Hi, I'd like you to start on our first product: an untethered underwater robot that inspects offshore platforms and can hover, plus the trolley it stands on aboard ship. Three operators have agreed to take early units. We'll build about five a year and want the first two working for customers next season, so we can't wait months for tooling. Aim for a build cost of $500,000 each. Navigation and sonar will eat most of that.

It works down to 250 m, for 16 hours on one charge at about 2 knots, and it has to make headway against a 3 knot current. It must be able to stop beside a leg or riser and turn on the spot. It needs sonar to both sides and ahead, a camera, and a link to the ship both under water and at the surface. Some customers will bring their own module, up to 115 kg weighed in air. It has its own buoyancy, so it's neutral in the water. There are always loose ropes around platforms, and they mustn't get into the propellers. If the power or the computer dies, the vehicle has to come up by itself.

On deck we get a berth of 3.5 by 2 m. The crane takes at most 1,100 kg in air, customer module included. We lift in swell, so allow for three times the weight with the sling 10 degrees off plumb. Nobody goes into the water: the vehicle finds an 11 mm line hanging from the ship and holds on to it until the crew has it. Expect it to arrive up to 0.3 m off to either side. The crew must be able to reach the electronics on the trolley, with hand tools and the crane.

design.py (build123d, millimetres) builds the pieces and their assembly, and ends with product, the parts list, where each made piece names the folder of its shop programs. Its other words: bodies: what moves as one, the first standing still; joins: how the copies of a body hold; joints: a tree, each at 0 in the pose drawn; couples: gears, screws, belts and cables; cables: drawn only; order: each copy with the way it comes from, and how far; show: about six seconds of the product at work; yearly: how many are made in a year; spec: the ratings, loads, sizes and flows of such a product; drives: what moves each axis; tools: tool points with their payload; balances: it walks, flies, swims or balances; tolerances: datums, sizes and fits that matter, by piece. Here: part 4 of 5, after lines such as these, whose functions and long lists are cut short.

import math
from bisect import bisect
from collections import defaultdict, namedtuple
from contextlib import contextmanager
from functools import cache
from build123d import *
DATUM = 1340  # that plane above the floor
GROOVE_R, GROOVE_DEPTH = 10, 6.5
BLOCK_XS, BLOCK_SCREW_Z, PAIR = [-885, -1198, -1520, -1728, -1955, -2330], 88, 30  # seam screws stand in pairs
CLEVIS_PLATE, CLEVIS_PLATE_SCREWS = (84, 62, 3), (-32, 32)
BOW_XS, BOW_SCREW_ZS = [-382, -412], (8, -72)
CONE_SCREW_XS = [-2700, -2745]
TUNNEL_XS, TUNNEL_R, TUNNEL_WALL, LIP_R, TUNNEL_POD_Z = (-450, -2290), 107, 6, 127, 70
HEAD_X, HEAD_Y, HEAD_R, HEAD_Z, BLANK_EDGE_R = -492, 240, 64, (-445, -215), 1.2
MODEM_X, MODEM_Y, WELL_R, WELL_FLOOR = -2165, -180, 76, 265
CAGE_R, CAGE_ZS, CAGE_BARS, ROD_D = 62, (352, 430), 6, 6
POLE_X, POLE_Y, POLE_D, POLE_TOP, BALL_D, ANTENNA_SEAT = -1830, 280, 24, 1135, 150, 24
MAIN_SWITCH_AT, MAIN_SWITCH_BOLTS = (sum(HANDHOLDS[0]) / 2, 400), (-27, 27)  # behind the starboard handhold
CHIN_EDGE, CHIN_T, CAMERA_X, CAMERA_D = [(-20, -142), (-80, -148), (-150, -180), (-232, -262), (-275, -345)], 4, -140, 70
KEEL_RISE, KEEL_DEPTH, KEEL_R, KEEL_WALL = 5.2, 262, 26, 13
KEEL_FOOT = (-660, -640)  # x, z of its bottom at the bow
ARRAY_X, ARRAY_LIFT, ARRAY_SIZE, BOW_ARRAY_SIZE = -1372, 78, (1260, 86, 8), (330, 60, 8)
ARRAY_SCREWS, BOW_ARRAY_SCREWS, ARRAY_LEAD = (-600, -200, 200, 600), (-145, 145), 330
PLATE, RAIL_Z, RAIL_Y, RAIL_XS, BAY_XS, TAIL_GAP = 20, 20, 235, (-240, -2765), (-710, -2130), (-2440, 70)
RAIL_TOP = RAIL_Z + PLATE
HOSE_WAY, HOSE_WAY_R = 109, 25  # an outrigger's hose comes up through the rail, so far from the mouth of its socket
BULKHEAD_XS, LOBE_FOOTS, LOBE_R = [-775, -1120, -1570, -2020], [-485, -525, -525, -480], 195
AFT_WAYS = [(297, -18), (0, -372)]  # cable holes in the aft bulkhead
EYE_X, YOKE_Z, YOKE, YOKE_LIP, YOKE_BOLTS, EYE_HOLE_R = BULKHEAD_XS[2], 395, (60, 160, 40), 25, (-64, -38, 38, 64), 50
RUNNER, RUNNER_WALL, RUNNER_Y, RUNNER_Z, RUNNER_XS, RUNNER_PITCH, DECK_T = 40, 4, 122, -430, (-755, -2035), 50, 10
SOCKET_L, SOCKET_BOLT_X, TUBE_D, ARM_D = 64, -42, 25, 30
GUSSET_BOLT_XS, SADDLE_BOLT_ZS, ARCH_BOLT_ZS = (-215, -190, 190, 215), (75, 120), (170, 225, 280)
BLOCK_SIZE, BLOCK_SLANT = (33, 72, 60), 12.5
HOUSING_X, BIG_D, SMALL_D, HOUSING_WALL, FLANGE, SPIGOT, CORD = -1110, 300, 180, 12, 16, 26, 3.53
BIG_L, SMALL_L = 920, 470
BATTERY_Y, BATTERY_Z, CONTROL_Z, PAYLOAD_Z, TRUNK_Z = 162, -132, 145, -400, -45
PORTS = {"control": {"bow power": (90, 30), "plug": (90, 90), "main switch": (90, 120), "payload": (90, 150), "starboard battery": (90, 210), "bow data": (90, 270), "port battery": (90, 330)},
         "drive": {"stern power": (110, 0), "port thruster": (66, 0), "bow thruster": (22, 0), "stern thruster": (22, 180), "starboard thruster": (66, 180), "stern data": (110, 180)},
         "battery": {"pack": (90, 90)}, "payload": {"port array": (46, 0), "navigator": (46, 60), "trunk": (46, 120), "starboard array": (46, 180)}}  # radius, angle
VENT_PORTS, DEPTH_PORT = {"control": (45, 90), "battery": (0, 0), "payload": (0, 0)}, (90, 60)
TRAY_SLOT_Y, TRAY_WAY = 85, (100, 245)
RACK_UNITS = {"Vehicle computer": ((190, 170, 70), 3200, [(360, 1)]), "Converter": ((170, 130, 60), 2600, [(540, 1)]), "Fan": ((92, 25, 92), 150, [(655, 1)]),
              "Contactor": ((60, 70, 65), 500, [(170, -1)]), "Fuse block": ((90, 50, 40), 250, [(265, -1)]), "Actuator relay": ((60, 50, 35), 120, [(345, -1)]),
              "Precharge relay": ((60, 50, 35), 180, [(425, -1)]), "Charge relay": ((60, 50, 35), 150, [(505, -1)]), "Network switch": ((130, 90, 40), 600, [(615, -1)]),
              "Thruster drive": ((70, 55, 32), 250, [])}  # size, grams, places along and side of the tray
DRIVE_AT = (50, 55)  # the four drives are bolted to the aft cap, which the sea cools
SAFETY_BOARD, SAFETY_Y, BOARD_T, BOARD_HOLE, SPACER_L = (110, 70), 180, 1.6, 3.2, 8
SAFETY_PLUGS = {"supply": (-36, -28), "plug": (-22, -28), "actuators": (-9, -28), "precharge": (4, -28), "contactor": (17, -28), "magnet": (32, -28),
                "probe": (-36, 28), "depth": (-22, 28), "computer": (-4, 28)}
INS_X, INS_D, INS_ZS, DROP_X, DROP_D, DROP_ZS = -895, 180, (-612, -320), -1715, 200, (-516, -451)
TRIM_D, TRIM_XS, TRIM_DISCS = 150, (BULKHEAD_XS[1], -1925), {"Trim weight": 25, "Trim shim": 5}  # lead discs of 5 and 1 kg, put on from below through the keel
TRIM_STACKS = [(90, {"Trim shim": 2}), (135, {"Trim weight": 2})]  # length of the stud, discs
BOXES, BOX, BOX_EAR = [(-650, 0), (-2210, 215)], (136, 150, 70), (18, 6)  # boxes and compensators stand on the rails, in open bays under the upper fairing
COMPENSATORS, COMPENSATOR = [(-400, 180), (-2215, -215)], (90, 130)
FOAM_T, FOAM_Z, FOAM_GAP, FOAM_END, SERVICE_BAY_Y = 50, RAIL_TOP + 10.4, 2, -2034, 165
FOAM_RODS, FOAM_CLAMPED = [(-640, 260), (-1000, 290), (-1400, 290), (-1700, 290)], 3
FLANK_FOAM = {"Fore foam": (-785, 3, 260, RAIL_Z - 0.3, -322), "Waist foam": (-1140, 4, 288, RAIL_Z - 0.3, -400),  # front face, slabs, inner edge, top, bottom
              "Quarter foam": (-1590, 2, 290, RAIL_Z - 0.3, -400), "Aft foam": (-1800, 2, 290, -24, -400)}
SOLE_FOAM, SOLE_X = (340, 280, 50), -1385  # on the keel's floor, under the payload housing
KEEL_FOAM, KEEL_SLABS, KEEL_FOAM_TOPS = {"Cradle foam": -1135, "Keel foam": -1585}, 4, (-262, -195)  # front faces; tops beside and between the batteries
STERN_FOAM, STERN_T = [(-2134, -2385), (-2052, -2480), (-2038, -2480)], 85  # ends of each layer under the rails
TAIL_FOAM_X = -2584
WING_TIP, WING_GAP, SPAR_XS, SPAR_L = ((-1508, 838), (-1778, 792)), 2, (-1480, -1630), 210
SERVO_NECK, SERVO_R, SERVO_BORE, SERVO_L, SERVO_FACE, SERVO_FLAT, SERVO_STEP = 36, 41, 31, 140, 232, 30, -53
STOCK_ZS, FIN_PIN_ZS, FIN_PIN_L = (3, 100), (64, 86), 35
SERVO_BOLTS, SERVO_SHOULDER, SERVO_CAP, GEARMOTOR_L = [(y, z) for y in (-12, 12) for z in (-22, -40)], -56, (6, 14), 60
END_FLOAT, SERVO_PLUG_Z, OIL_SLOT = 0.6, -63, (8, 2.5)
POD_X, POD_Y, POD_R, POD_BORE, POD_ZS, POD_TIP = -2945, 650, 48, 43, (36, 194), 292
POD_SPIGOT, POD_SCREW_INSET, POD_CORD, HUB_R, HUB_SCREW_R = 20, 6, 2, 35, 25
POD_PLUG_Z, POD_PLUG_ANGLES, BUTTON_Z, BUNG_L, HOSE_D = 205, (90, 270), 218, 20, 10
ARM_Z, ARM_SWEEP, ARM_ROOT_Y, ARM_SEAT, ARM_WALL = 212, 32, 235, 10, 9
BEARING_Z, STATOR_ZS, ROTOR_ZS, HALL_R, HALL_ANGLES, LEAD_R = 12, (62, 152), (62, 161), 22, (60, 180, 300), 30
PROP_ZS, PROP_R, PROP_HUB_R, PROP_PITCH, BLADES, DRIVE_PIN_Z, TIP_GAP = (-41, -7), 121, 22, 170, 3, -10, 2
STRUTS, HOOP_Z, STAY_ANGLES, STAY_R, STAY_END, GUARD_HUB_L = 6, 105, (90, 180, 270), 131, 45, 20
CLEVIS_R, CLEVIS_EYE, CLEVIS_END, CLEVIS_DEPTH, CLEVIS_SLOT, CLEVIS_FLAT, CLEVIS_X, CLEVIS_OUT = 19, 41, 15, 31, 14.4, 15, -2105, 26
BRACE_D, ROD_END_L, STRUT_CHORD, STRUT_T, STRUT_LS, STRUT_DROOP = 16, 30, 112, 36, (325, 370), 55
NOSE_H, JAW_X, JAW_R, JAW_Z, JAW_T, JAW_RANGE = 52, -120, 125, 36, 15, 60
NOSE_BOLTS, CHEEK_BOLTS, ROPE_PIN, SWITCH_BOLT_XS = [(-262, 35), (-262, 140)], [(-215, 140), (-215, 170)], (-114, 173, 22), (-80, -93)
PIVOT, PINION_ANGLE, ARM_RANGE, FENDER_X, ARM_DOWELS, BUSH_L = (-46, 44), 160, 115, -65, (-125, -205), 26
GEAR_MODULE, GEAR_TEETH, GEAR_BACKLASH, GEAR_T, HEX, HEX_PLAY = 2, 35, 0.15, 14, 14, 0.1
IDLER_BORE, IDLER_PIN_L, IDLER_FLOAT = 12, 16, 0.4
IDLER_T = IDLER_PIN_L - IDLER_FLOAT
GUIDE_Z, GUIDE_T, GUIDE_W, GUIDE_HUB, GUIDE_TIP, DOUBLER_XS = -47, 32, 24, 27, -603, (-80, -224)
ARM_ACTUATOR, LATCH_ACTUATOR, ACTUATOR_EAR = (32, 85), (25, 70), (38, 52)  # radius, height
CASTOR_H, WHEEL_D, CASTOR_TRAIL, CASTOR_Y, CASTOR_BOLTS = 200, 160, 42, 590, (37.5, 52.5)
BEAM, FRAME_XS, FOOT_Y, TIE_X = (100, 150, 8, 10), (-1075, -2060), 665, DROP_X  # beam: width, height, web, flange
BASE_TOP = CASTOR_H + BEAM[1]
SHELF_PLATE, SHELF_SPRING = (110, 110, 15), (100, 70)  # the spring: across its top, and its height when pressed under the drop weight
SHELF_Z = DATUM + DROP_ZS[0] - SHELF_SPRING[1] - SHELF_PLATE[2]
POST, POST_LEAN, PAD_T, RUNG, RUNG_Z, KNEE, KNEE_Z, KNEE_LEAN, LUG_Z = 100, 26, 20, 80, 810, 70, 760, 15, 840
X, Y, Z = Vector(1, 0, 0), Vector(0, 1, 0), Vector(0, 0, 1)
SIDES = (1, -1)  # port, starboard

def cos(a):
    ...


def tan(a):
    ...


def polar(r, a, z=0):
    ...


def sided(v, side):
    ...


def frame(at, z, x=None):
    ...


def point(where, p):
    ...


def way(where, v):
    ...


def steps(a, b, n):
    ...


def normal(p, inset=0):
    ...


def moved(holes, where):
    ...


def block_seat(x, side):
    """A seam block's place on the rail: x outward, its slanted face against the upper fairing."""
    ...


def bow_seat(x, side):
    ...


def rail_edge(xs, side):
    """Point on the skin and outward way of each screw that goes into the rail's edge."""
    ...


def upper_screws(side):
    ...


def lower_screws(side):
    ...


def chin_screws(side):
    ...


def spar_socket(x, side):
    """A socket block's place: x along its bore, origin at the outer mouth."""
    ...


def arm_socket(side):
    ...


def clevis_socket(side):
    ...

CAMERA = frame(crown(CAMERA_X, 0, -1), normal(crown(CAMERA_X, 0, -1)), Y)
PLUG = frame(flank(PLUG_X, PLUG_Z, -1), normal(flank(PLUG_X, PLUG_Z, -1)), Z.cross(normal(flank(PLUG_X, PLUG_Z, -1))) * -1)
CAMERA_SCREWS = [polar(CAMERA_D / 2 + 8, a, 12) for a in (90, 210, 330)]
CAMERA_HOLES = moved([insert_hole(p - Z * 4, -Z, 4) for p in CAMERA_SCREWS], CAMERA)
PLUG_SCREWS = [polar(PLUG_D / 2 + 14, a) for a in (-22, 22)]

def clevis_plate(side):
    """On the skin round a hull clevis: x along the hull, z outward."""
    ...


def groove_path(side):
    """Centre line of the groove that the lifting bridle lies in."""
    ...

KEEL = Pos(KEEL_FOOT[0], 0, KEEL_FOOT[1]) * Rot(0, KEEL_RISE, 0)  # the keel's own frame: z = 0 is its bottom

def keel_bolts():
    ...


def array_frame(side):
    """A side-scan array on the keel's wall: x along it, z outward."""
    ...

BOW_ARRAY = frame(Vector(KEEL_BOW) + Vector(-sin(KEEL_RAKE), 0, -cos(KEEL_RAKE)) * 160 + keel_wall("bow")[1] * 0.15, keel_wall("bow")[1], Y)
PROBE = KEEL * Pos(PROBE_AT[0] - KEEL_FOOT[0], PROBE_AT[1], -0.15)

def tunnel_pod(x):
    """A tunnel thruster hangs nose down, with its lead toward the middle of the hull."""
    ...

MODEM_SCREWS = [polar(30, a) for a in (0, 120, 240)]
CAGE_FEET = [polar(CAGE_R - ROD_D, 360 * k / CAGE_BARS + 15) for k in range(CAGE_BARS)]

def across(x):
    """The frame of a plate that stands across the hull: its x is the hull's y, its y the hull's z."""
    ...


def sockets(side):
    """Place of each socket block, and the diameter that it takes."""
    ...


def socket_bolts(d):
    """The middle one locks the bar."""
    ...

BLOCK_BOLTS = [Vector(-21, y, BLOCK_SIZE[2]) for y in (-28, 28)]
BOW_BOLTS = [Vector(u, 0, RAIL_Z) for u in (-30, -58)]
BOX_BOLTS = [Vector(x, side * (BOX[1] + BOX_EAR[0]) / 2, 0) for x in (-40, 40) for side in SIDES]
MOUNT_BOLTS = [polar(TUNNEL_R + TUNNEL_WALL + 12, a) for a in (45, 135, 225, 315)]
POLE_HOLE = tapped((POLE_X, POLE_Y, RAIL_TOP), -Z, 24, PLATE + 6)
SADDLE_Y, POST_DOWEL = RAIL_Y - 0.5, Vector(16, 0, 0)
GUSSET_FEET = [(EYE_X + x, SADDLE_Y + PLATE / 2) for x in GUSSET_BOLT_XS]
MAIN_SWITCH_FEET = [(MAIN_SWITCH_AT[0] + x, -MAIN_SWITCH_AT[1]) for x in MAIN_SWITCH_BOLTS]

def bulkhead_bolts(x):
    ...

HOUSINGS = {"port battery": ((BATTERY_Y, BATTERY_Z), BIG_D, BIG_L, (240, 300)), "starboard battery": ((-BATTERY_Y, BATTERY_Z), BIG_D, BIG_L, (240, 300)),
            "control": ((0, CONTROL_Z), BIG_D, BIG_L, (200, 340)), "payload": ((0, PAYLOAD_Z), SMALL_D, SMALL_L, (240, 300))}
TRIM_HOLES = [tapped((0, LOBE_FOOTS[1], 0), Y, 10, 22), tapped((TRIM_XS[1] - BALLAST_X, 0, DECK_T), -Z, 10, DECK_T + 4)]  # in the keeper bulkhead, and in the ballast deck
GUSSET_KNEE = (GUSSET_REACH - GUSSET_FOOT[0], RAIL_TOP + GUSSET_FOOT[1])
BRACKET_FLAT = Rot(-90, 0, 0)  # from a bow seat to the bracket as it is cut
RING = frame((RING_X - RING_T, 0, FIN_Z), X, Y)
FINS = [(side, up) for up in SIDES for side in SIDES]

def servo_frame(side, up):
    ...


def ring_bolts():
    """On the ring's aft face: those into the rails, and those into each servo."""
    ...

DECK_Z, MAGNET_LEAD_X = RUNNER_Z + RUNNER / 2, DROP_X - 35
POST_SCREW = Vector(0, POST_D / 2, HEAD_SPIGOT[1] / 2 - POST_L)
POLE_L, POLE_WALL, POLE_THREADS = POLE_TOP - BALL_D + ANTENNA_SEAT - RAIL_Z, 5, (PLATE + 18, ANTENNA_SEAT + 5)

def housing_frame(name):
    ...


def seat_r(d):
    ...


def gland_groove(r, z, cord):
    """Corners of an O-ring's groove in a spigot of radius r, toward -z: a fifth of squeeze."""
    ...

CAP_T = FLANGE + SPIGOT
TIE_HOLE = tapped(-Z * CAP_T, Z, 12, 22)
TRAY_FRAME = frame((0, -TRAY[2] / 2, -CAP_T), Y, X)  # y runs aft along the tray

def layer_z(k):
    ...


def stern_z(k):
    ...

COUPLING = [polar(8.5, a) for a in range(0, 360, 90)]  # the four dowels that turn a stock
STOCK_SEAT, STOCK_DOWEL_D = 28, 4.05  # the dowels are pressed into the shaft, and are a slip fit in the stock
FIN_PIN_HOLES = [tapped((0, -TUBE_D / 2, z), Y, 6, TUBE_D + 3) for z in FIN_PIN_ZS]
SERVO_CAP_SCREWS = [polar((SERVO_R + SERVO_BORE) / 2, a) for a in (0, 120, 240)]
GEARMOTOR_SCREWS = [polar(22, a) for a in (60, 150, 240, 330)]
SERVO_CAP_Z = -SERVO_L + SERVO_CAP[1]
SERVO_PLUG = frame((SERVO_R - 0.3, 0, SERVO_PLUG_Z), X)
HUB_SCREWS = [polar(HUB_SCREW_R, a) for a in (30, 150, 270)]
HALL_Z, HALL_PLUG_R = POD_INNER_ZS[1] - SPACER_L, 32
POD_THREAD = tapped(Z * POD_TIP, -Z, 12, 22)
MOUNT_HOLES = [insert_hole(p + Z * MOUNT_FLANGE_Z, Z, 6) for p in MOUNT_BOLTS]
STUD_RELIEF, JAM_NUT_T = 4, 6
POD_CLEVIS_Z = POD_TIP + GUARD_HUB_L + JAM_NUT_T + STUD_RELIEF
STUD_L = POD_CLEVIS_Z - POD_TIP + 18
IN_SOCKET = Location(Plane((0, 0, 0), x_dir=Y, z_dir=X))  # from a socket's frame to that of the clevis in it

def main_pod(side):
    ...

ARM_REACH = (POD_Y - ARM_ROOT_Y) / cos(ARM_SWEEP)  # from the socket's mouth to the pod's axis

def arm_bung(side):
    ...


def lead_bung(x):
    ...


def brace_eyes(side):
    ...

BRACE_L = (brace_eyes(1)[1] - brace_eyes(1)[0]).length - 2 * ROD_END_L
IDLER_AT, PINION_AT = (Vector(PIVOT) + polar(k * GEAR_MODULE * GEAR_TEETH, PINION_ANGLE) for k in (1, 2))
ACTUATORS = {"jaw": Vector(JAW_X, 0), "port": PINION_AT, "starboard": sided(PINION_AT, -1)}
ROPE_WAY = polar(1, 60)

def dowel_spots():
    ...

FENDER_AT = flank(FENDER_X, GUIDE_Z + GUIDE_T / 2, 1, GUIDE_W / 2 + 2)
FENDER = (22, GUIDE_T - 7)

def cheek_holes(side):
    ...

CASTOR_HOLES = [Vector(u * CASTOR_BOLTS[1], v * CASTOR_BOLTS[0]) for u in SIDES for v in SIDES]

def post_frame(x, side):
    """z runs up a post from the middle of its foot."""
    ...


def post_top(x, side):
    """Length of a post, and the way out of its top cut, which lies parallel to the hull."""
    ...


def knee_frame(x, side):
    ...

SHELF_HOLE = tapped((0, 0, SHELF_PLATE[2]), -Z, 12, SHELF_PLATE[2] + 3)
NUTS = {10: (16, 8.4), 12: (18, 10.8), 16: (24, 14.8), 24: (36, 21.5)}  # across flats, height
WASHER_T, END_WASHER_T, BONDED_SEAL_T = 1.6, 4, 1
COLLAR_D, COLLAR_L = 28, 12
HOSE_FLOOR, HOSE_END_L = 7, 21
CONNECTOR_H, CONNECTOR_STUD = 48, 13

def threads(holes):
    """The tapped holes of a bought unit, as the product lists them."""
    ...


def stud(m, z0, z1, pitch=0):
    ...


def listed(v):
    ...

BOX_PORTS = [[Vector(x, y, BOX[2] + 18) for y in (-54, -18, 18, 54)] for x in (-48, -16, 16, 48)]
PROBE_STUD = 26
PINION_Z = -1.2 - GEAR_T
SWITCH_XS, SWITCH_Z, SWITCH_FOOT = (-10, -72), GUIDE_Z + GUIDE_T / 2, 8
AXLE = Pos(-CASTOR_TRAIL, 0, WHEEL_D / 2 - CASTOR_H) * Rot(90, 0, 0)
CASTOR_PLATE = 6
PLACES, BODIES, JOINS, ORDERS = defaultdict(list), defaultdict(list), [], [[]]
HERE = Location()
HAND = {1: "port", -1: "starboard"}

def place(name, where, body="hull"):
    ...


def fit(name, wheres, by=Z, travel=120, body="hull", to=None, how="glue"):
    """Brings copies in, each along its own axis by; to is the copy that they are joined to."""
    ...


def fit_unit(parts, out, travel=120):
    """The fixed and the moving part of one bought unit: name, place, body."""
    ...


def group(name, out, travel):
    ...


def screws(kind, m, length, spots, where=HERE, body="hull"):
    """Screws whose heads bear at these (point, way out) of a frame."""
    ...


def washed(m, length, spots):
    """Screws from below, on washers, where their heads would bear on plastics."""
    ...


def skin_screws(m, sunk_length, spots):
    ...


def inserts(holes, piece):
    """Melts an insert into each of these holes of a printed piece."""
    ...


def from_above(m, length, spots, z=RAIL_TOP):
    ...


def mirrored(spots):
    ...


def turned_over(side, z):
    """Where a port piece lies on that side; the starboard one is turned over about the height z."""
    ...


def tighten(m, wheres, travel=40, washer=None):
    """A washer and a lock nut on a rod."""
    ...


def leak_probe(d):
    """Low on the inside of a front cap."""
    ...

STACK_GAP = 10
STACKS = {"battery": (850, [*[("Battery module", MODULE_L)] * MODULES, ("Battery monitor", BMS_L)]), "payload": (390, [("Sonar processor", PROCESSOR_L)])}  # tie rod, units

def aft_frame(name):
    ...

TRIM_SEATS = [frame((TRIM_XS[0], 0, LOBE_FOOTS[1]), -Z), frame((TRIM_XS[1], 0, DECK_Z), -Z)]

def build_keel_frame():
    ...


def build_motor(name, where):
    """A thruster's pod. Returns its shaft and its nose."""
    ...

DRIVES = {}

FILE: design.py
def fit_propeller(name, where, shaft, shroud, blades):
    ring = fit(shroud, where, -Z, 400)
    screws("Sunk screw", 4, 12, [(p - Z * 5.5, -Z) for p in HUB_SCREWS], where)
    fit("Dowel 5x30", where * frame((0, -15, DRIVE_PIN_Z), Y), travel=30, body=name, to=shaft, how="press")
    fit(blades, where, -Z, body=name)
    end = where * Pos(0, 0, PROP_ZS[0]) * Rot(180, 0, 0)
    fit("Propeller washer", end, body=name)
    fit("Lock nut M10", end * Pos(0, 0, END_WASHER_T), body=name)
    return ring


TUNNELS = dict(zip(("bow", "stern"), TUNNEL_XS))


def fit_bung(name, where, out):
    with group(f"{name.lower()} {len(PLACES[name]) + 1}", way(where, out), 100):
        copy = fit(name, where)
        fit("Hose end", where * Pos(0, 0, BUNG_L), travel=20)
    return copy


def build_tunnel(end, x):
    name, where = end + " thruster", tunnel_pod(x)
    with group(name, -Z, 700):
        shaft, nose = build_motor(name, where)
        JOINS.append([fit_bung("Lead bung", lead_bung(x), Z), nose, "glue"])
        fit("Pod anode", where * Pos(0, 0, POD_TIP))
        mount = fit_propeller(name, where, shaft, "Tunnel mount", "Tunnel propeller")
        inserts(moved(MOUNT_HOLES, where), mount)
    from_above(6, 35, [p + X * x for p in MOUNT_BOLTS])
    fit(end.capitalize() + " well", HERE, to=mount)
    fit(end.capitalize() + " outlet", HERE, -Z, 500, to=mount)


def fin_name(side, up):
    return f"{'upper' if up > 0 else 'lower'} {HAND[side]} fin"


def build_servo(side, up):
    name, where = fin_name(side, up), servo_frame(side, up)
    with group(name + " servo", X, 100):
        housing = fit("Servo housing", where)
        fit("Servo bush", where * Pos(0, 0, -34), to=housing, how="press")
        fit("Servo thrust bush", where * Pos(0, 0, SERVO_SHOULDER - 1.5), -Z, 150, to=housing, how="press")
        for z in (-14, -7):
            fit("Servo seal", where * Pos(0, 0, z), to=housing, how="press")
        shaft = fit("Servo shaft", where, -Z, 160, name)
        fit("Dowel 4x16", [where * Pos(p + Z * (STOCK_ZS[0] - 8.5)) for p in COUPLING], body=name, to=shaft, how="press")
        with group(name + " gearmotor", way(where, -Z), 120):
            fit("Servo cap", where)
            fit("Servo O-ring", where * Pos(0, 0, 7 - SERVO_L))
            DRIVES[name] = fit_unit([("Gearmotor", where), ("Gearmotor output", where, name)], way(where, Z))
            back = -Z * (SERVO_L + SERVO_CAP[0])
            fit("Bonded seal", [where * frame(p + back, -Z) for p in GEARMOTOR_SCREWS], travel=20)
            screws("Socket screw", 4, 30, [(p + back - Z * BONDED_SEAL_T, -Z) for p in GEARMOTOR_SCREWS], where)
            fit("Hose end", where * frame(back, -Z), travel=20)
        screws("Socket screw", 4, 16, [(p + back, -Z) for p in SERVO_CAP_SCREWS], where)
        fit("Oil plug", where * SERVO_PLUG, travel=20)


def build_guide_arm(side, block):
    """Returns its gears, from the arm's to the actuator's."""
    arm, idler, pinion = (HAND[side] + link for link in (" guide arm", " idler", " pinion"))
    pivot, between, drive = (Pos(sided(p, side)) * Rot(0, 0, side * PINION_ANGLE) for p in (PIVOT, IDLER_AT, PINION_AT))
    fit("Pivot bush", [Pos(0, 0, BUSH_L - 1) * pivot * Rot(180, 0, 0), drive], -Z, to=block, how="press")
    fit("Arm pivot", pivot, body=arm)
    fit("Thrust washer", Pos(0, 0, -1) * pivot, -Z, body=arm)
    gears = [fit("Arm gear", Pos(0, 0, -1 - GEAR_T) * pivot, -Z, body=arm), fit("Idler gear", Pos(0, 0, -IDLER_FLOAT / 2 - IDLER_T) * between, -Z, body=idler)]
    fit("Idler pin", between * Rot(180, 0, 0), travel=50)
    seat = Pos(sided(PINION_AT, side) + Z * NOSE_H)
    DRIVES[arm] = fit_unit([("Actuator", seat), ("Actuator shaft", Pos(0, 0, NOSE_H) * drive, pinion)], Z)
    gears.append(fit("Arm gear", Pos(0, 0, PINION_Z) * drive, -Z, 70, pinion))
    with group(arm, -Z, 120):
        blade = fit("Guide arm", turned_over(side, GUIDE_Z + GUIDE_T / 2) * Pos(0, 0, GUIDE_Z), body=arm)
        fit("Arm doubler", turned_over(side, GUIDE_Z - GUIDE_T / 2) * Pos(0, 0, GUIDE_Z - GUIDE_T), -Z * side, body=arm, to=blade)
        fit("Dowel 8x60", [Pos(p.X, side * p.Y, GUIDE_Z - 30) for p in dowel_spots()], body=arm, to=blade)
        fender = Vector(FENDER_AT.X, side * FENDER_AT.Y, GUIDE_Z)
        fit("Arm fender", Pos(fender), -Z, body=arm)
        screws("Socket screw", 6, 45, [(fender - Z * FENDER[1], -Z)], body=arm)
    for where, z, body in ((pivot, GUIDE_Z, arm), (drive, PINION_Z, pinion)):
        fit("End washer", Pos(0, 0, z - END_WASHER_T) * where, -Z, 40, body)
        screws("Socket screw", 8, 16, [(Z * (z - END_WASHER_T), -Z)], where, body)
    return gears


GEARS = {}


def build_nose():
    with group("nose gear", X, 700):
        block = fit("Nose block", HERE)
        for side in SIDES:
            GEARS[side] = build_guide_arm(side, block)
            with group(HAND[side] + " cheek", -Z, 120):
                inserts(cheek_holes(side), fit(HAND[side].capitalize() + " cheek", HERE))
            fit("Bridle pin", frame(sided(ROPE_PIN, side), sided(ROPE_WAY, side)))
        from_above(8, 70, mirrored(CHEEK_BOLTS), NOSE_H)
        fit("Latch bush", Pos(JAW_X, 0, JAW_Z - 15), to=block, how="press")
        fit("Jaw", Pos(JAW_X, 0, JAW_Z + 0.5), body="jaw")
        seat = Pos(JAW_X, 0, NOSE_H)
        DRIVES["jaw"] = fit_unit([("Latch actuator", seat), ("Latch shaft", seat, "jaw")], Z)
        from_above(5, 16, [p - X * r for p in ACTUATORS.values() for r in ACTUATOR_EAR], NOSE_H + 6)
        fit("Line switch", HERE, -Z)
        screws("Socket screw", 5, 16, [((x, 0, -SWITCH_FOOT), -Z) for x in SWITCH_BOLT_XS])
    from_above(8, 35, mirrored(NOSE_BOLTS))


def build_deck():
    rails = [fit("Rail", turned_over(side, RAIL_Z + PLATE / 2), Z * side, 450) for side in SIDES]
    from_above(8, 35, mirrored([p for x in BULKHEAD_XS for p in bulkhead_bolts(x)]))
    with group("arch", Z, 200):
        arch = fit("Lift arch", across(EYE_X))
        fit("Saddle liner", across(EYE_X) * Pos(0, CONTROL_Z), -Y, 200, to=arch)
    for side in SIDES:
        fit("Lift gusset", frame((EYE_X, side * GUSSET_FEET[0][1], 0), -Y, X), Y, 300)
        screws("Socket screw", 10, 40, [((EYE_X, side * (SADDLE_Y + PLATE), z), side * Y) for z in SADDLE_BOLT_ZS + ARCH_BOLT_ZS])
    from_above(8, 45, mirrored(GUSSET_FEET), GUSSET_KNEE[1])
    fit("Yoke", Pos(EYE_X, 0, YOKE_Z))
    screws("Sunk screw", 10, 65, [((EYE_X, y, YOKE_Z + YOKE[2]), Z) for y in YOKE_BOLTS])
    seats = [block_seat(x, side) for side in SIDES for x in BLOCK_XS]
    fit("Seam block", seats)
    from_above(6, 75, [point(seat, p) for seat in seats for p in BLOCK_BOLTS], RAIL_TOP + BLOCK_SIZE[2])
    for seat, d in sockets(1) + sockets(-1):
        fit("Socket block" if d == TUBE_D else "Outrigger socket", seat, X)
        from_above(8, 35, [point(seat, p) for p in socket_bolts(d)[::2]])
    seats = [bow_seat(x, side) for side in SIDES for x in BOW_XS]
    fit("Bow bracket", [seat * BRACKET_FLAT.inverse() for seat in seats], -Y)
    from_above(6, 35, [point(seat, p) for seat in seats for p in BOW_BOLTS])
    with group("servos", -X, 400):
        fit("Servo ring", RING)
        for fin, spots in zip(FINS, ring_bolts()[1:]):
            build_servo(*fin)
            screws("Socket screw", 6, 25, [(p, -X) for p in spots])
    screws("Socket screw", 6, 30, [(p, -X) for p in ring_bolts()[0]])
    for end, x in TUNNELS.items():
        build_tunnel(end, x)
    for side, above in zip(SIDES, rails):
        for k, letter in enumerate("ABC"):
            above = fit("Stern foam " + letter, turned_over(side, stern_z(k) + STERN_T / 2) * Pos(0, 0, stern_z(k)), Y, 400, to=above)
    fit("Junction box", [Pos(*at, RAIL_TOP) for at in BOXES])
    fit("Main switch", Pos(MAIN_SWITCH_AT[0], -MAIN_SWITCH_AT[1], RAIL_TOP))
    from_above(6, 20, [*(p + at for at in BOXES for p in BOX_BOLTS), *MAIN_SWITCH_FEET], RAIL_TOP + BOX_EAR[1])
    fit("Compensator", [Pos(*at, RAIL_TOP) for at in COMPENSATORS])
    build_nose()


def build_belly(magnet):
    with group("keel", -Z, 350):
        keel = fit("Keel fairing", KEEL)
        fit("Sole foam", KEEL * Pos(SOLE_X - KEEL_FOOT[0], 0, KEEL_WALL + 0.1), travel=300, to=keel)
        fit("Probe", PROBE, -Z)
        fit("Thin nut M16", PROBE * Pos(0, 0, KEEL_WALL + 0.15), travel=30)
    skin_screws(8, 30, keel_bolts())
    for side in SIDES:
        with group(HAND[side] + " lower fairing", side * Y, 600):
            fairing = fit("Lower fairing " + HAND[side], HERE)
            if side > 0:
                fit("Port blank", HERE, -Z, to=fairing)
        skin_screws(6, 25, lower_screws(side))
        fit("Clevis plate", clevis_plate(side), travel=20)
        screws("Button screw", 5, 12, [((x, 0, CLEVIS_PLATE[2]), Z) for x in CLEVIS_PLATE_SCREWS], clevis_plate(side))
    fit("Keel trim", HERE, -Z, 400, to=keel)
    for name, where, xs in (("Side array", array_frame(1), ARRAY_SCREWS), ("Side array", array_frame(-1), ARRAY_SCREWS), ("Bow array", BOW_ARRAY, BOW_ARRAY_SCREWS)):
        fit(name, where)
        screws("Sunk screw", 6, 20, [((x, 0, ARRAY_SIZE[2]), Z) for x in xs], where)
    fit("Drop weight", Pos(DROP_X, 0, DROP_ZS[1]), -Z, to=magnet, how="magnet")
    for seat, (_, discs) in zip(TRIM_SEATS, TRIM_STACKS):
        for name in (name for name, count in discs.items() for _ in range(count)):
            fit(name, seat, travel=150)
            seat = seat * Pos(0, 0, TRIM_DISCS[name])
        tighten(10, [seat], 60, "Wide washer")
    with group("homing head", -Z, 500):
        top = Pos(HEAD_X, -HEAD_Y, RAIL_Z)
        post = fit("Head post", top)
        fit("Dowel 6x20", top * Pos(POST_DOWEL - Z * 12), travel=20, to=post, how="press")
        fit("Homing head", Pos(HEAD_X, -HEAD_Y, HEAD_Z[1]), -Z, 50)
        screws("Sunk screw", 6, 30, [(POST_SCREW, Y)], top)
    from_above(8, 35, [(HEAD_X, -HEAD_Y)])
    with group("chin cover", way(CAMERA, Z), 120):
        inserts(CAMERA_HOLES, fit("Chin cover", HERE))
    screws("Sunk screw", 6, 16, [(p + n * (CHIN_T + 0.9), n) for side in SIDES for p, n in chin_screws(side)])
    fit("Camera", CAMERA, travel=150)
    screws("Socket screw", 4, 12, [(p, Z) for p in CAMERA_SCREWS], CAMERA)
    for k, letter in enumerate("ABC", 1):
        fit("Tail foam " + letter, across(TAIL_FOAM_X - k * FOAM_T), -Z, 250, to="Rail-1")
    fit("Tail cone", HERE, -X, 300)
    screws("Sunk screw", 6, 25, [spot for side in SIDES for spot in rail_edge(CONE_SCREW_XS, side)])


def brace_frame(side):
    """z runs along a brace from the pod's eye; y is up."""
    pod, hull_eye = brace_eyes(side)
    return frame(pod, hull_eye - pod, Z.cross(hull_eye - pod))


def build_outrigger(side):
    name, where, root = HAND[side] + " thruster", main_pod(side), arm_socket(side)
    with group(HAND[side] + " outrigger", way(root, X), 200):
        shaft, nose = build_motor(name, where)
        duct = fit_propeller(name, where, shaft, "Duct", "Right propeller" if side < 0 else "Left propeller")
        with group(name + " guard", X, 300):
            hub = fit("Guard hub", where * Pos(0, 0, POD_TIP))
            stays = fit("Guard stay", [where * Rot(0, 0, a) for a in STAY_ANGLES], X, to=hub, how="weld")
            hoop = fit("Guard hoop", where * Pos(0, 0, HOOP_Z), travel=250)
            JOINS.extend([hoop, stay, "weld"] for stay in stays)
        with group(name + " clevis", X, 80):
            fit("Pod clevis", where * Pos(0, 0, POD_CLEVIS_Z))
            fit("Thin nut M12", where * Pos(0, 0, POD_TIP + GUARD_HUB_L), -Z, 60)
        with group(HAND[side] + " arm", way(root, -X), 120):
            arm = fit("Outrigger arm", root * Rot(90 - 90 * side, 0, 0))
            JOINS.append([fit_bung("Arm bung", arm_bung(side), -Z), arm, "glue"])
        JOINS.append([arm, nose, "glue"])
        ahead = way(root, -Y * side)
        fit("Arm fairing", frame(point(root, X * (ARM_REACH - 72)), way(root, -X), ahead), travel=500, to=arm)
    fit("Hull clevis", clevis_socket(side) * IN_SOCKET)
    with group(HAND[side] + " wing", side * Y, 300):
        wing = fit("Wing half A", turned_over(side, 0))
        fit("Spar", [spar_socket(x, side) for x in SPAR_XS], -Z * side, 60, to=wing)
        fit("Wing half B", turned_over(side, 0), -Z, 60, to=wing)
    for size, length in ((TUBE_D, 40), (ARM_D, 35)):
        from_above(8, length, [point(seat, socket_bolts(d)[1]) for seat, d in sockets(side) if d == size])

    along, start = brace_frame(side), ROD_END_L + 52
    with group(HAND[side] + " brace", way(along, X * side), 150):
        fit("Brace", along * Pos(0, 0, ROD_END_L))
        collars = [along * Pos(0, 0, start - 0.5) * Rot(180, 0, 0), along * Pos(0, 0, start + STRUT_LS[1] + 0.5)]
        fit("Brace fairing", along * Pos(0, 0, start) * Rot(0, 0, 90 - side * (90 - STRUT_DROOP)), travel=500, body=HAND[side] + " brace fairing")
        fit("Brace collar", collars)
        screws("Set screw", 6, 6, [(point(where, (BRACE_D / 2 + 6, 0, COLLAR_L / 2)), way(where, X)) for where in collars])
        for end, eye in (("pod", along), ("hull", along * Pos(0, 0, BRACE_L + 2 * ROD_END_L) * Rot(0, 180, 0))):
            with group(f"{HAND[side]} {end} rod end", way(eye, -Z), 40):
                fit("Rod end", eye)
                fit("Thin nut M10", eye * Pos(0, 0, ROD_END_L - 5), travel=30)
    screws("Hex bolt", 10, 45, [(p + Z * CLEVIS_FLAT, Z) for p in brace_eyes(side)])
    fit("Lock nut M10", [frame(p - Z * CLEVIS_FLAT, -Z) for p in brace_eyes(side)], travel=30)


FOAM_LAYERS = "AABCDEF"


def build_back():
    rods = [Pos(*p, RAIL_TOP) for p in mirrored(FOAM_RODS)]
    fit("Foam rod M10x200", [where * Pos(0, 0, 200 - PLATE + 2) for where in rods])
    fit("Nut M10", rods, travel=200)
    fit("Washer M10", [where * Pos(0, 0, NUTS[10][1]) for where in rods], travel=200)
    with group("pole", Z, 60):
        fit("Pole", Pos(POLE_X, POLE_Y, RAIL_Z))
        fit("Thin nut M24", Pos(POLE_X, POLE_Y, RAIL_TOP), -Z, 40)
    below = {}
    for k, letter in enumerate(FOAM_LAYERS):
        if k == FOAM_CLAMPED:
            tighten(10, [Pos(0, 0, layer_z(k) - RAIL_TOP) * where for where in rods], washer="Wide washer")
        for side in SIDES:
            where = turned_over(side, layer_z(k + 0.5)) * Pos(0, 0, layer_z(k))
            below[side] = fit("Foam layer " + letter, where, Z * side, POLE_TOP - layer_z(k), to=below.get(side))
    with group("upper fairing", Z, POLE_TOP):
        starboard = fit("Upper fairing starboard", HERE)
        floor = Pos(MODEM_X, MODEM_Y, WELL_FLOOR)
        with group("modem", Z, 250):
            well = fit("Modem well", HERE)
            fit("Modem", floor, travel=200)
            washed(6, 25, [point(floor, p - Z * 14) for p in MODEM_SCREWS])
            with group("cage", Z, 200):
                bars = fit("Cage bar", [floor * Pos(p - Z * 10) for p in CAGE_FEET], to=well)
                for z in CAGE_ZS:
                    hoop = fit("Cage hoop", Pos(MODEM_X, MODEM_Y, z))
                    JOINS.extend([hoop, bar, "weld"] for bar in bars)
        JOINS.append([well, starboard, "glue"])
        fit("Shorting plug", PLUG, -Z)
        screws("Sunk screw", 4, 20, [(p - Z * 1.5, Z) for p in PLUG_SCREWS], PLUG)
        fit("Upper fairing port", HERE, Y, to=starboard)
    for side in SIDES:
        skin_screws(6, 25, upper_screws(side))
    for fin in FINS:
        name, where = fin_name(*fin), servo_frame(*fin)
        stock = fit("Fin stock", where, body=name)
        screws("Socket screw", 8, 40, [(Z * STOCK_SEAT, Z)], where, name)
        fit("Fin", where, travel=150, body=name)
        fit("Fin pin", [where * frame((0, FIN_PIN_L / 2, z), Y) for z in FIN_PIN_ZS], travel=50, body=name)
    fit("Antenna", Pos(POLE_X, POLE_Y, POLE_TOP - BALL_D / 2))


def build_trolley():
    def weld(name, where, by, *others):
        copy = fit(name, where, by, 300, "trolley")
        JOINS.extend([copy, other, "weld"] for other in others)
        return copy
    fore, aft = FRAME_XS
    with group("trolley", -Z, 600):
        tie = weld("Tie", Pos(TIE_X, 0, CASTOR_H) * Rot(0, 0, 90), Z)
        sills = [weld("Sill", Pos((fore + aft) / 2, side * FOOT_Y, CASTOR_H), Y * side, tie) for side in SIDES]
        beams = {x: weld("Cross beam", Pos(x, 0, CASTOR_H) * Rot(0, 0, 90), Y * out, *sills) for x, out in ((fore, -1), (aft, 1))}
        shelf = weld("Shelf post", Pos(DROP_X, 0, BASE_TOP), Z, tie)
        weld("Shelf plate", Pos(DROP_X, 0, SHELF_Z), Z, shelf)
        spring = fit("Shelf spring", Pos(DROP_X, 0, SHELF_Z + SHELF_PLATE[2]), body="trolley")
        JOINS.append(["Drop weight-1", spring, "rests"])
        for side in SIDES:
            posts = [weld(f"{end} post {HAND[side]}", post_frame(x, side), Z, beams[x]) for end, x in (("Fore", fore), ("Aft", aft))]
            level = post_frame(aft, side) * Pos(0, 0, (RUNG_Z - BASE_TOP) / cos(POST_LEAN))
            weld("Rung", frame(level.position + X * POST / 2, X, way(level, Y)), X, *posts)
            for x, post in zip(FRAME_XS, posts):
                where = post_frame(x, side)
                weld("Knee", knee_frame(x, side), way(knee_frame(x, side).inverse(), -side * Y), post, beams[x])
                weld("Lug", frame(point(where, (-side * POST / 2, POST / 2 - 5, (LUG_Z - BASE_TOP) / cos(POST_LEAN))), way(where, Y), -X), Z, post)
                length, out = post_top(x, side)
                pad = fit("Pad", where * frame(Z * length, out, Y.cross(out)), body="trolley", to=post)
                JOINS.append([f"Lower fairing {HAND[side]}-1", pad, "rests"])
        for x in FRAME_XS:
            for side in SIDES:
                where = Pos(x, side * CASTOR_Y, CASTOR_H) * Rot(0, 0, -90 * side * (1 if x == fore else -1))
                fit_unit([("Castor fork", where, "trolley"), ("Castor wheel", where * AXLE, "trolley")], -Z)
                screws("Hex bolt", 10, 30, [(p + Z * BEAM[3], Z) for p in CASTOR_HOLES], where, "trolley")
                for hand in SIDES:
                    nuts = [place("Lock nut M10", where * frame(p - Z * CASTOR_PLATE, -Z), "trolley") for p in CASTOR_HOLES if p.Y * hand > 0]
                    ORDERS[-1].append({"put": nuts, "path": [[0, 0, -15.4], listed(way(where, Y * hand * 120))]})


def build():
    magnet = build_keel_frame()
    build_deck()
    build_belly(magnet)
    for side in SIDES:
        build_outrigger(side)
    build_back()
    build_trolley()


build()

# ---------------------------------------------------------------- cables and ropes

# Electrics
# 180 V: two 9 kWh packs, each with its monitor, 40 A fuse, contactor and precharge, by one 12 mm cable each (two poles, wake loop, data, leak probe) to the rack.
#   The main switch closes the packs' wake loop; with it off nothing outside a pack is live.
#   The contactor (100 A) feeds four thruster drives (12 A, 25 A peak) on the aft cap, by a lead of 2 x 4 mm2 to each pair. They bear 250 V; full packs give 202 V.
#   Each has a connector of its own, with three phases and five cores for the pod's Hall board.
#   Ahead of the contactor the fuse block feeds the converter (10 A), so that the computer lives on after a stop, the precharge relay (4 A) and the charge relay (10 A).
#   The charging contacts in the shorting plug's socket are dead: they lie behind that relay, which only the charger's own 24 V pilot closes, and its blocking diode.
# 48 V, 15 A from the converter, through the actuator relay and the bow and stern power trunks: four fin servos and three nose actuators (14 A together),
#   each with its own driver and absolute encoder, on CAN. The nose actuators have brakes, which hold without current; thrusters and fins have none.
# 24 V, 10 A from the converter: computer, switch, fan, safety board and depth sensor; by the data trunks modem, antenna, camera, homing head, line switch, probe and bow array;
#   by the payload trunk the sonar processor, which feeds the navigator and the side arrays.
# Stop: the shorting plug and the safety board's watchdog relay lie in series with the coils of the contactor, the precharge relay and the actuator relay, so that all eleven drives are cut.
#   On arming, the precharge relay fills the drives through 47 ohms, and the board closes the contactor 0.7 s later.
#   A leak in any housing, 29 bar at the depth sensor or a silent computer opens the watchdog relay, which also cuts the holding magnet and lets the drop weight fall.
# Modem and shorting plug have 1.3 m of slack, so that the upper fairing lifts over the pole. The leads of the units in the belly are laid first, and are plugged to them outside their openings.
#
# Oil: the wires of each pod and servo lie loose in a 10 x 7 hose, which is full of oil and open to a junction box. That box's compensator keeps all 0.5 bar over the sea.
#   They are filled and bled at their plugs. Rods, runners and frame bond the hull's metal to its anodes, and each pod has its own.

def cable(d, *points, finish="black rubber"):
    """Each point is a place on the hull's body, or a place and a direction."""
    rows = [p if isinstance(p, list) else [p] for p in points]
    return {"d": d, "finish": finish, "through": [["hull", [round(c, 2) for c in Vector(row[0]) + Z * DATUM], *map(listed, row[1:])] for row in rows]}


def within(where, *points):
    return [[point(where, p[0]), way(where, p[1])] if isinstance(p, list) else point(where, p) for p in points]


BEND = 3.6  # in diameters


def laid(d, *corners, where=HERE, **more):
    """A cable in straight runs between these corners of a frame, bent round each."""
    spots = [point(where, p) for p in corners]
    ways = [(b - a).normalized() for a, b in zip(spots, spots[1:])]
    rows = [[spots[0], ways[0]]]
    for p, a, b in zip(spots[1:], ways, ways[1:]):
        reach = BEND * d * tan(a.get_angle(b) / 2)
        rows += [[p - a * reach, a], [p + b * reach, b]]
    return cable(d, *rows, [spots[-1], ways[-1]], **more)


def hank(xs, ys, z0, z1, bends):
    """Corners of a service loop."""
    ring = [(xs[0], ys[0]), (xs[1], ys[0]), (xs[1], ys[1]), (xs[0], ys[1])]
    return [(*ring[k % 4], z) for k, z in enumerate(steps(z0, z1, bends - 1))]


def socket(name, port, *outs):
    """Corners straight out from a housing's connector; "drive" is the control housing's aft cap."""
    where = aft_frame("control") if name == "drive" else housing_frame(name)
    return [point(where, polar(*PORTS[name.split()[-1]][port], CONNECTOR_H + out)) for out in (0, *outs)]


def onto_box(box, row, k, z):
    """The last two corners of a cable that comes down from that height to a junction box."""
    port = BOX_PORTS[row][k] + Vector(*BOXES[box], RAIL_TOP)
    return [(port.X, port.Y, z), port]


def hose(end, out, *corners):
    """From a hose end, so far straight out and on."""
    return laid(HOSE_D, point(end, Z * HOSE_FLOOR), point(end, Z * out), *corners, finish="clear")


def pod_wires(where, plug):
    """The motor's wires as far as the hose end in that bung, and the Hall board's, which join them."""
    z = HALL_Z - BOARD_T - 4
    return [laid(5, point(where, (LEAD_R, 0, STATOR_ZS[1])), point(where, (LEAD_R, 0, ARM_Z + LEAD_R * tan(ARM_SWEEP))), point(plug, Z * (BUNG_L + HOSE_FLOOR)), finish="orange rubber"),
            cable(2, *within(where, polar(HALL_PLUG_R, 180, z), *(polar(HALL_PLUG_R, a, z - 4) for a in (150, 110, 70, 40)), polar(LEAD_R + 3, 8, STATOR_ZS[1] + 1)), finish="white rubber")]


def housing_cables():
    def arriving(name, port, out):
        return socket(name, port, out)[::-1]
    runs = [laid(12, *socket(HAND[side] + " battery", "pack", 46), *arriving("control", HAND[side] + " battery", 46)) for side in SIDES]
    runs += [laid(12, *socket("control", "payload", 75), (-987, -60, -200), *arriving("payload", "trunk", 50)),
             cable(8, [socket("payload", "navigator")[0], X], (-1020, 22, -330), (-995, 15, -260), (-935, 5, -235), [(INS_X, 0, INS_ZS[1] + 25), -Z]),
             laid(6, point(PLUG, Z * -48), point(PLUG, Z * -88), *hank((-810, -1020), (150, -150), 280, 315, 6), (-1030, 0, 315), *arriving("control", "plug", 32)),
             laid(6, (MAIN_SWITCH_AT[0], 18 - MAIN_SWITCH_AT[1], 45), (MAIN_SWITCH_AT[0], -335, 45), (-1085, -335, 45), (-1040, -140, 45), (-1035, -115, 200), *arriving("control", "main switch", 27))]
    for name in ("port battery", "starboard battery", "payload"):
        kind, (_, d, length, _) = name.split()[-1], HOUSINGS[name]
        face, probe = CAP_T + STACK_GAP + sum(long for _, long in STACKS[kind][1]) - length, point(leak_probe(d), Z * 4)
        runs += [laid(8, polar(*port, -CONNECTOR_STUD), polar(*port, face), where=housing_frame(name), finish="orange rubber") for port in PORTS[kind].values()]
        runs.append(laid(3, probe, (probe.X, probe.Y, face), where=housing_frame(name)))
    for side in SIDES:
        runs.append(cable(8, [socket("payload", HAND[side] + " array")[0], X], (-1025, side * 52, -440), (-1030, side * 110, -505), *within(array_frame(side), [(ARRAY_LEAD, 0, -26), Z])))
    return runs


def rack_cables():
    """In the tray's frame. Those that go to the aft cap have plugs at the tray's end."""
    tray, live = housing_frame("control") * TRAY_FRAME, {"finish": "orange rubber"}
    floor = BIG_L - 2 * CAP_T
    drives = floor - RACK_UNITS["Thruster drive"][0][2]

    def lead(d, *corners, **more):
        return laid(d, *corners, where=tray, **more)

    def front(port, y, shift=0):
        p = point(TRAY_FRAME.inverse(), polar(*PORTS["control"].get(port, DEPTH_PORT), -CONNECTOR_STUD)) + X * shift
        return [(p.X, y, p.Z), p]

    def aft(port, y, shift=0):
        p = point(tray.inverse() * aft_frame("control"), polar(*PORTS["drive"][port], -CONNECTOR_STUD)) + X * shift
        return [(p.X, y, p.Z), p]

    def plug(name, z):
        x, y = SAFETY_PLUGS[name]
        return [(x, y + SAFETY_Y, 26), (x, y + SAFETY_Y, z)]
    slot, (wx, wy), (dx, dz) = TRAY_SLOT_Y, TRAY_WAY, DRIVE_AT
    runs = [lead(8, *front(HAND[side] + " battery", 170)[::-1], (side * 30, 170, -42), **live) for side in SIDES]
    runs += [lead(8, (0, 205, -25), (0, 240, -25), **live),  # contactor's input to the fuse block, and its output to the drives
             lead(8, (15, 185, -65), (15, 185, -96), (15, 742, -96), (dx, 770, -dz), (dx, drives, -dz), **live),
             lead(8, (-22, 160, -65), (-22, 160, -112), (-22, 620, -112), (-15, 690, -96), (-15, 754, -96), (-dx, 778, -dz), (-dx, drives, -dz), **live),
             *(lead(6, (side * 44, floor - 16, -24.5), (side * 44, floor - 16, 30.5), **live) for side in SIDES)]
    for port, u, v in (("port", 1, 1), ("bow", 1, -1), ("stern", -1, -1), ("starboard", -1, 1)):
        runs.append(lead(5, (u * 36, drives, 3 + v * dz), (u * 36, drives - 20, 3 + v * dz), *aft(port + " thruster", drives - 20), **live))
    runs += [lead(4, (45, wy + 5, -20), (wx, wy + 5, -20), (wx, wy + 5, 30), (116, 300, 30), (116, 540, 30), (85, 540, 30), **live),  # fuse block to converter, precharge and charge relays
             lead(4, (-45, 280, -33), (-64, 280, -33), (-64, 425, -28), (-30, 425, -28), **live), lead(4, (-15, 425, -35), (-15, 425, -84), (-15, 185, -84), (-15, 185, -65), **live),
             lead(4, (-45, 262, -33), (-76, 262, -33), (-76, 505, -28), (-30, 505, -28), **live),
             lead(4, (-8, 505, -35), (-8, 505, -108), (-8, slot, -108), (-8, slot, 93), *front("plug", 40, -3), **live),
             lead(4, (-85, 520, 30), (-116, 520, 30), (-116, 300, 30), (-wx, wy, 30), (-wx, wy, -14), (-wx, 345, -14), (-30, 345, -14)),  # 48 V to the actuator relay, and on to both trunks
             lead(4, (30, 332, -14), (116, 332, -14), (116, 140, -14), (62, slot, -25), (62, slot, 48), *front("bow power", 40)),
             lead(4, (30, 358, -25), (55, 358, -25), (55, 560, -55), (8, 690, -72), (8, 745, -72), *aft("stern power", 765, -3)),
             lead(5, (40, 475, 40), (40, 445, 40)), lead(3, (-85, 590, 50), (-104, 590, 50), (-75, 655, 70), (-46, 655, 70)),  # 24 V to computer, fan, board and switch
             lead(4, (-40, 510, 66), (-40, 510, 92), (-40, 152, 92), *plug("supply", 70)[::-1]),
             lead(4, (85, 570, 50), (104, 570, 50), (108, 460, 50), (108, wy - 8, 50), (wx + 6, wy - 8, -32), (98, 330, -36), (98, 600, -30), (65, 600, -30)),
             lead(4, (-70, 275, 50), (-70, wy - 8, 50), (-wx + 6, wy - 8, 25), (-wx + 6, wy - 8, -40), (-98, 600, -30), (-65, 600, -30)),  # computer to switch, and switch to the trunks
             lead(4, (-30, 590, -40), (-30, 590, -100), *front("bow data", 40)), lead(4, (-50, 590, -40), (-50, 590, -88), (-62, slot, -88), (-62, slot, 48), *front("payload", 40)),
             lead(4, (-10, 640, -40), (-10, 640, -88), (-10, 750, -88), *aft("stern data", 770)),
             lead(3, (20, 430, 76), (20, 430, 108), (20, 690, 108), (20, 704, 90), (20, 770, 90), (dx + 10, 785, dz + 15), (dx + 10, drives, dz + 15)),  # CAN to the drives
             lead(4, *plug("computer", 50), (-4, 275, 50)), lead(4, *plug("plug", 80), (3, 110, 93), *front("plug", 40, 3))]
    for name, x, z, corners in (("contactor", 17, 42, [(17, slot, -40), (17, 135, -40)]), ("precharge", 5, 54, [(5, slot, -74), (5, 412, -74), (5, 412, -35)]),
                                ("actuators", 30, 66, [(36, slot, -74), (36, 300, -74), (20, 345, -70), (20, 345, -35)]),
                                ("magnet", 45, 42, [(45, slot, -84), (40, 640, -84), (20, 700, -80), (20, 750, -80), *aft("stern power", 775, 3)])):
        runs.append(lead(3, *plug(name, z), (x, slot, z), *corners))
    probe = point(TRAY_FRAME.inverse() * leak_probe(BIG_D), Z * 4)
    runs += [lead(3, *plug("probe", 44), (-50, slot, 44), (-50, slot, -60), (0, 50, probe.Z), probe), lead(3, *plug("depth", 84), *front("depth", 60, -2)),
             lead(3, (60, 275, 60), (60, 120, 60), *front("depth", 50, 2))]
    for side in SIDES:  # the wake loop, with the packs' data and leak probes
        runs.append(lead(2, *front("main switch", 30, 2 * side)[::-1], (side * 40 - 8, slot - 10, 30), (side * 40 - 8, slot - 10, -30), *front(HAND[side] + " battery", 50, -5.5 * side)))
    return runs


def bow_cables():
    """All end on the box; those from the belly rise between it and the bow bulkhead."""
    def rising(y, z, row, k, top=155):
        return [(-745, y, z), (-745, y, top), *onto_box(0, row, k, top)]

    def past_tunnel(side, z):
        return [(-340, side * 130, z), (-560, side * 130, z)]
    runs = []
    for (name, p), y, row, k in zip(ACTUATORS.items(), (-124, 124, -132), (3, 3, 3), (1, 3, 0)):
        r, z = (LATCH_ACTUATOR if name == "jaw" else ARM_ACTUATOR)[0], NOSE_H + 55
        runs.append(laid(6, p + (-r, 0, z), p + (-r - 60, 0, z), (-370, y, z), (-520, y, 158), *onto_box(0, row, k, 158)))
    runs += [laid(6, point(CAMERA, Z * -85), point(CAMERA, Z * -110), *past_tunnel(1, -130), *rising(18, -130, 0, 2)),
             laid(5, (SWITCH_XS[1], 0, SWITCH_Z), (-200, 0, SWITCH_Z), *past_tunnel(1, -110), *rising(54, -110, 0, 3)),
             laid(6, point(PROBE, Z * PROBE_STUD), point(PROBE, Z * 120), (-715, -120, -250), *rising(-54, -150, 0, 0)),
             laid(6, point(BOW_ARRAY, Z * -26), point(BOW_ARRAY, Z * -60), (-715, -18, -250), *rising(-18, -150, 0, 1)),
             laid(6, (HEAD_X - 30, 30 - HEAD_Y, HEAD_Z[1]), (HEAD_X - 30, 30 - HEAD_Y, -150), *rising(-110, -150, 1, 0)),
             hose(lead_bung(TUNNEL_XS[0]) * Pos(0, 0, BUNG_L), 115, *rising(115, -200, 2, 3, 168)),
             laid(8, (*COMPENSATORS[0], RAIL_TOP + COMPENSATOR[1]), (*COMPENSATORS[0], 205), (-560, 120, 205), *onto_box(0, 3, 2, 205), finish="clear"),
             laid(12, *socket("control", "bow power", 150), *onto_box(0, 2, 2, 200)), laid(12, *socket("control", "bow data", 130), (-820, -18, 180), *onto_box(0, 1, 1, 180)),
             laid(8, *socket("drive", "bow thruster", 36), (-2114, 0, TRUNK_Z), (-950, 0, TRUNK_Z), (-820, 54, 165), *onto_box(0, 1, 3, 165))]
    return runs + pod_wires(tunnel_pod(TUNNEL_XS[0]), lead_bung(TUNNEL_XS[0]))


def stern_cables():
    runs = pod_wires(tunnel_pod(TUNNEL_XS[1]), lead_bung(TUNNEL_XS[1]))
    for port, row, k, z in (("stern power", 3, 0, 206), ("port thruster", 2, 0, 215), ("stern thruster", 2, 1, 224), ("starboard thruster", 2, 2, 233), ("stern data", 1, 1, 242)):
        connector, corner = socket("drive", port, 31)
        runs.append(laid(8, connector, corner, (corner.X, corner.Y, z), *onto_box(1, row, k, z)))
    runs += [hose(lead_bung(TUNNEL_XS[1]) * Pos(0, 0, BUNG_L), 135, (-2120, 0, -30), (-2100, 160, -10), (-2085, 195, 170), *onto_box(1, 3, 1, 170)),
             laid(6, (MODEM_X, MODEM_Y, WELL_FLOOR), (MODEM_X, MODEM_Y, 215), (-2050, MODEM_Y, 215), *hank((-2050, -2150), (-280, -150), 205, 70, 11),
                  (-2065, -150, 60), (-2065, 233, 60), (-2065, 233, 156), *onto_box(1, 3, 2, 156)),
             laid(6, (POLE_X, POLE_Y, POLE_TOP - BALL_D + ANTENNA_SEAT), (POLE_X, POLE_Y, -15), (-1950, *AFT_WAYS[0]), (-2054, *AFT_WAYS[0]), (-2072, 221, -18), (-2072, 221, 185), *onto_box(1, 2, 3, 185)),
             laid(6, (MAGNET_LEAD_X, 0, DECK_Z), (MAGNET_LEAD_X, *AFT_WAYS[1]), (-2052, *AFT_WAYS[1]), (-2052, 22, -40), (-2052, 190, -40), (-2052, 190, 168), *onto_box(1, 3, 3, 168)),
             laid(8, (*COMPENSATORS[1], RAIL_TOP + COMPENSATOR[1]), (*COMPENSATORS[1], 205), (-2420, -90, 205), (-2420, 90, 225), *onto_box(1, 1, 0, 225), finish="clear")]
    for side, k, over in ((1, 3, [(-2300, 240, 166)]), (-1, 2, [(-2420, 60, 185)])):
        root, top = arm_socket(side), 166 if side > 0 else 185
        way_up = point(root, -X * HOSE_WAY)
        runs += pod_wires(main_pod(side), arm_bung(side))
        runs.append(hose(arm_bung(side) * Pos(0, 0, BUNG_L), 60, point(root, (0, 0, -0.6)), way_up - Z * 0.6, way_up + Z * (top - 40), *over, *onto_box(1, 1, k, top)))
    for (side, up), k, z in zip(FINS, (3, 0, 2, 1), (170, 210, 184, 197)):
        where, back = servo_frame(side, up), -SERVO_L - SERVO_CAP[0]
        end = where * frame(Z * back, -Z)
        runs.append(laid(4, Z * (SERVO_CAP_Z - OIL_SLOT[1]), Z * (back - HOSE_FLOOR), where=where, finish="orange rubber"))
        rise = [(-2454, side * 24, 22), (-2454, side * 24, z)] if up > 0 else [(-2474, side * 8, 30), (-2474, side * 8, z)]
        runs.append(hose(end, 58 if up > 0 else 45, *rise, (-2390, 120 + 14 * k, z), *onto_box(1, 0, k, z)))
    return runs


ROPE_D, SPLICE_D, SPLICE_END = 13, 26, 0.36


def bridle(side):
    """One leg of the lifting bridle: a spliced eye round the pin on the nose block, then along its groove and through the lift eye."""
    def lying(t, d):
        p = groove_path(side) @ t
        return p + normal(p, GROOVE_DEPTH - GROOVE_R) * (d / 2 - GROOVE_R + 0.3 if d < 2 * GROOVE_R else math.sqrt(d * d / 4 - GROOVE_R**2 + 12) - 3)
    pin = frame(sided(ROPE_PIN, side), sided(ROPE_WAY, side), Z)
    eye = [point(pin, polar(19.5, side * a, 15)) for a in range(60, 301, 40)]
    throat_point = point(pin, (46, side * 16, 20))
    colour, z = "#4f8a94 plastic", YOKE_Z + YOKE[2] + 36
    return [cable(22, throat_point, *eye, throat_point + Z * 2, finish=colour),
            cable(SPLICE_D, throat_point, *(lying(t, SPLICE_D) for t in steps(0.04, SPLICE_END, 9)), finish=colour),
            cable(ROPE_D, *(lying(t, ROPE_D) for t in steps(SPLICE_END - 0.01, 0.985, 14)), (EYE_X + 18, side * 24, z), [(EYE_X + side * 7, 0, z), -side * Y], (EYE_X + side * 7, -side * 14, z), finish=colour)]


# ---------------------------------------------------------------- the product

def made(material, finish, *names, **more):
    return {name: {"folder": name.lower().replace(" ", "_"), "material": material, "finish": finish, **more} for name in names}


def bought(what, material, finish, grams, tapped_holes=None):
    return {"bought": what, "material": material, "finish": finish, "grams": grams, **({"threads": tapped_holes} if tapped_holes else {})}


def standard(name):
    """The standard's name for a screw, nut, washer, dowel or rod."""
    kind, _, size = name.rpartition(" ")
    code = {"Socket screw": "ISO4762", "Sunk screw": "ISO10642", "Button screw": "ISO7380", "Hex bolt": "ISO4017", "Set screw": "ISO4026", "Insert": "INSERT", "Nut": "ISO4032", "Thin nut": "ISO4035", "Lock nut": "ISO7040", "Washer": "ISO7089", "Dowel": "ISO2338", "Tie rod": "ROD", "Foam rod": "ROD", "Trim rod": "ROD"}
    return {"bought": f"{code[kind]} {size}", **({"material": STAINLESS, "finish": "stainless steel"} if kind != "Insert" else {})} if kind in code else None


def o_ring_bore(r, cord):
    return round(2 * gland_groove(r, 0, cord)[1][0], 1)


O_RINGS = {"O-ring 300": (o_ring_bore(seat_r(BIG_D) - 0.05, CORD), CORD), "O-ring 180": (o_ring_bore(seat_r(SMALL_D) - 0.05, CORD), CORD),
           "Pod O-ring": (o_ring_bore(POD_BORE - 0.05, POD_CORD), POD_CORD), "Servo O-ring": (o_ring_bore(SERVO_BORE - 0.05, POD_CORD), POD_CORD)}
ALUMINIUM, STAINLESS, NBR = "aluminium 6061-T6", "stainless steel 316", "rubber NBR"
YELLOW, WHITE, OLIVE, BLACK, ANODISED = "#eab800 paint", "#e8e8e4 paint", "#66703f plastic", "black plastic", "#55585a aluminium"
MOTOR = "frameless brushless motor 86 x 90 with a locating lug, 14 poles, 180 V 1.6 kW"
GEARMOTOR = "brushless servo actuator 48 V 100 W, size 17 strain-wave gearing 100:1, 24 Nm, with driver and absolute encoder"
ACTUATOR = "subsea rotary actuator 48 V 100 W, size 17 strain-wave gearing 100:1, 24 Nm, with driver, absolute encoder and a brake that slips at 40 Nm"
LATCH = "subsea rotary actuator 48 V 60 W, 8 Nm, with driver, absolute encoder and a brake that slips at 40 Nm, short shaft"
CASTOR = "heavy-duty swivel castor 160 mm, 700 kg, with total lock"  # on three wheels, one takes half the load: 520 kg

PIECES = {
    **made("ASA", YELLOW, "Upper fairing port", "Upper fairing starboard", "Lower fairing port", "Lower fairing starboard", "Keel fairing", "Tail cone", "Wing half A", "Wing half B"),
    **made("PA12", YELLOW, "Bow well", "Bow outlet", "Stern well", "Stern outlet", "Port blank", "Modem well"),
    **made("PA12", WHITE, "Fin", "Arm fairing", "Brace fairing"),
    **made("PA12", "#4a4642 paint", "Chin cover"),
    **made("PA12", "black paint", "Duct", "Right propeller", "Left propeller", "Tunnel propeller", "Tunnel mount", "Port cheek", "Starboard cheek"),
    **made("phenolic laminate", OLIVE, "Guide arm", "Arm doubler", "Tray disc", "Arm bung", "Lead bung"),
    **made("acetal (POM)", BLACK, "Arm fender", "Thrust washer"),
    **made("phosphor bronze", "bronze", "Arm gear", "Idler gear"),
    **made("foam", "#e9e2c6 plastic", *("Foam layer " + k for k in sorted(set(FOAM_LAYERS))), *(f"{end} foam {k}" for end in ("Stern", "Tail") for k in "ABC"), *FLANK_FOAM, *KEEL_FOAM, "Saddle foam", "Sole foam"),
    **made(ALUMINIUM, ANODISED, "Bow bulkhead", "Lift bulkhead", "Aft bulkhead", "Lift arch", "Lift gusset", "Seam block", "Bow bracket", "Socket block", "Outrigger socket", "Servo ring", "Runner", "Navigator deck",
           "Head post", "Housing tube", "Payload tube", "Battery cap", "Control cap", "Drive cap", "Payload cap", "Keeper", "Spar", "Servo housing", "Servo cap",
           "Rear bell", "Pod tube", "Outrigger arm", "Brace"),
    **made(ALUMINIUM, "#77726c aluminium", "Nose block"),
    **made(ALUMINIUM, ANODISED, "Keeper bulkhead", threads=threads(TRIM_HOLES[:1])),
    **made(ALUMINIUM, ANODISED, "Ballast deck", threads=threads([TRIM_HOLES[1]._replace(tap_depth=DECK_T)])),
    **made(ALUMINIUM, ANODISED, "Blind cap", "Payload blind cap", threads=threads([TIE_HOLE])),
    **made(ALUMINIUM, "dark grey paint", "Rail", threads=threads([POLE_HOLE._replace(tap_depth=PLATE)])),
    **made(ALUMINIUM, ANODISED, "Pole", threads=stud(POLE_D, 0, POLE_THREADS[0]) + stud(POLE_D, POLE_L - POLE_THREADS[1], POLE_L)),
    **made(ALUMINIUM, ANODISED, "Pod nose", threads=threads([POD_THREAD])),
    **made(STAINLESS, "stainless steel", "Pod clevis", threads=stud(12, -STUD_RELIEF, -STUD_L)),
    **made(STAINLESS, "stainless steel", "Fin stock", threads=threads([h._replace(tap_depth=TUBE_D) for h in FIN_PIN_HOLES])),
    **made(STAINLESS, "stainless steel", "Yoke", "Servo shaft", "Thruster shaft", "Guard stay", "Guard hoop", "Guard hub", "Hull clevis", "Clevis plate", "Jaw", "Arm pivot", "Cage bar", "Cage hoop"),
    **made(ALUMINIUM, "aluminium", "Tray", "Tray angle", "Cross beam", "Sill", "Tie", "Fore post port", "Fore post starboard", "Aft post port", "Aft post starboard", "Rung", "Knee", "Lug", "Shelf post"),
    **made(ALUMINIUM, "aluminium", "Shelf plate", threads=threads([SHELF_HOLE._replace(tap_depth=SHELF_PLATE[2])])),
    **made("mild steel S235", "dark grey paint", "Drop weight"),
    **made("rubber", "black rubber", "Pad"),
    **made("FR4", "green", "Safety board", "Hall board"),
    **{name: standard(name) for name in PLACES if standard(name)},
    **{name: {"bought": f"ORING {bore:g}x{cord:g}", "material": NBR} for name, (bore, cord) in O_RINGS.items()},
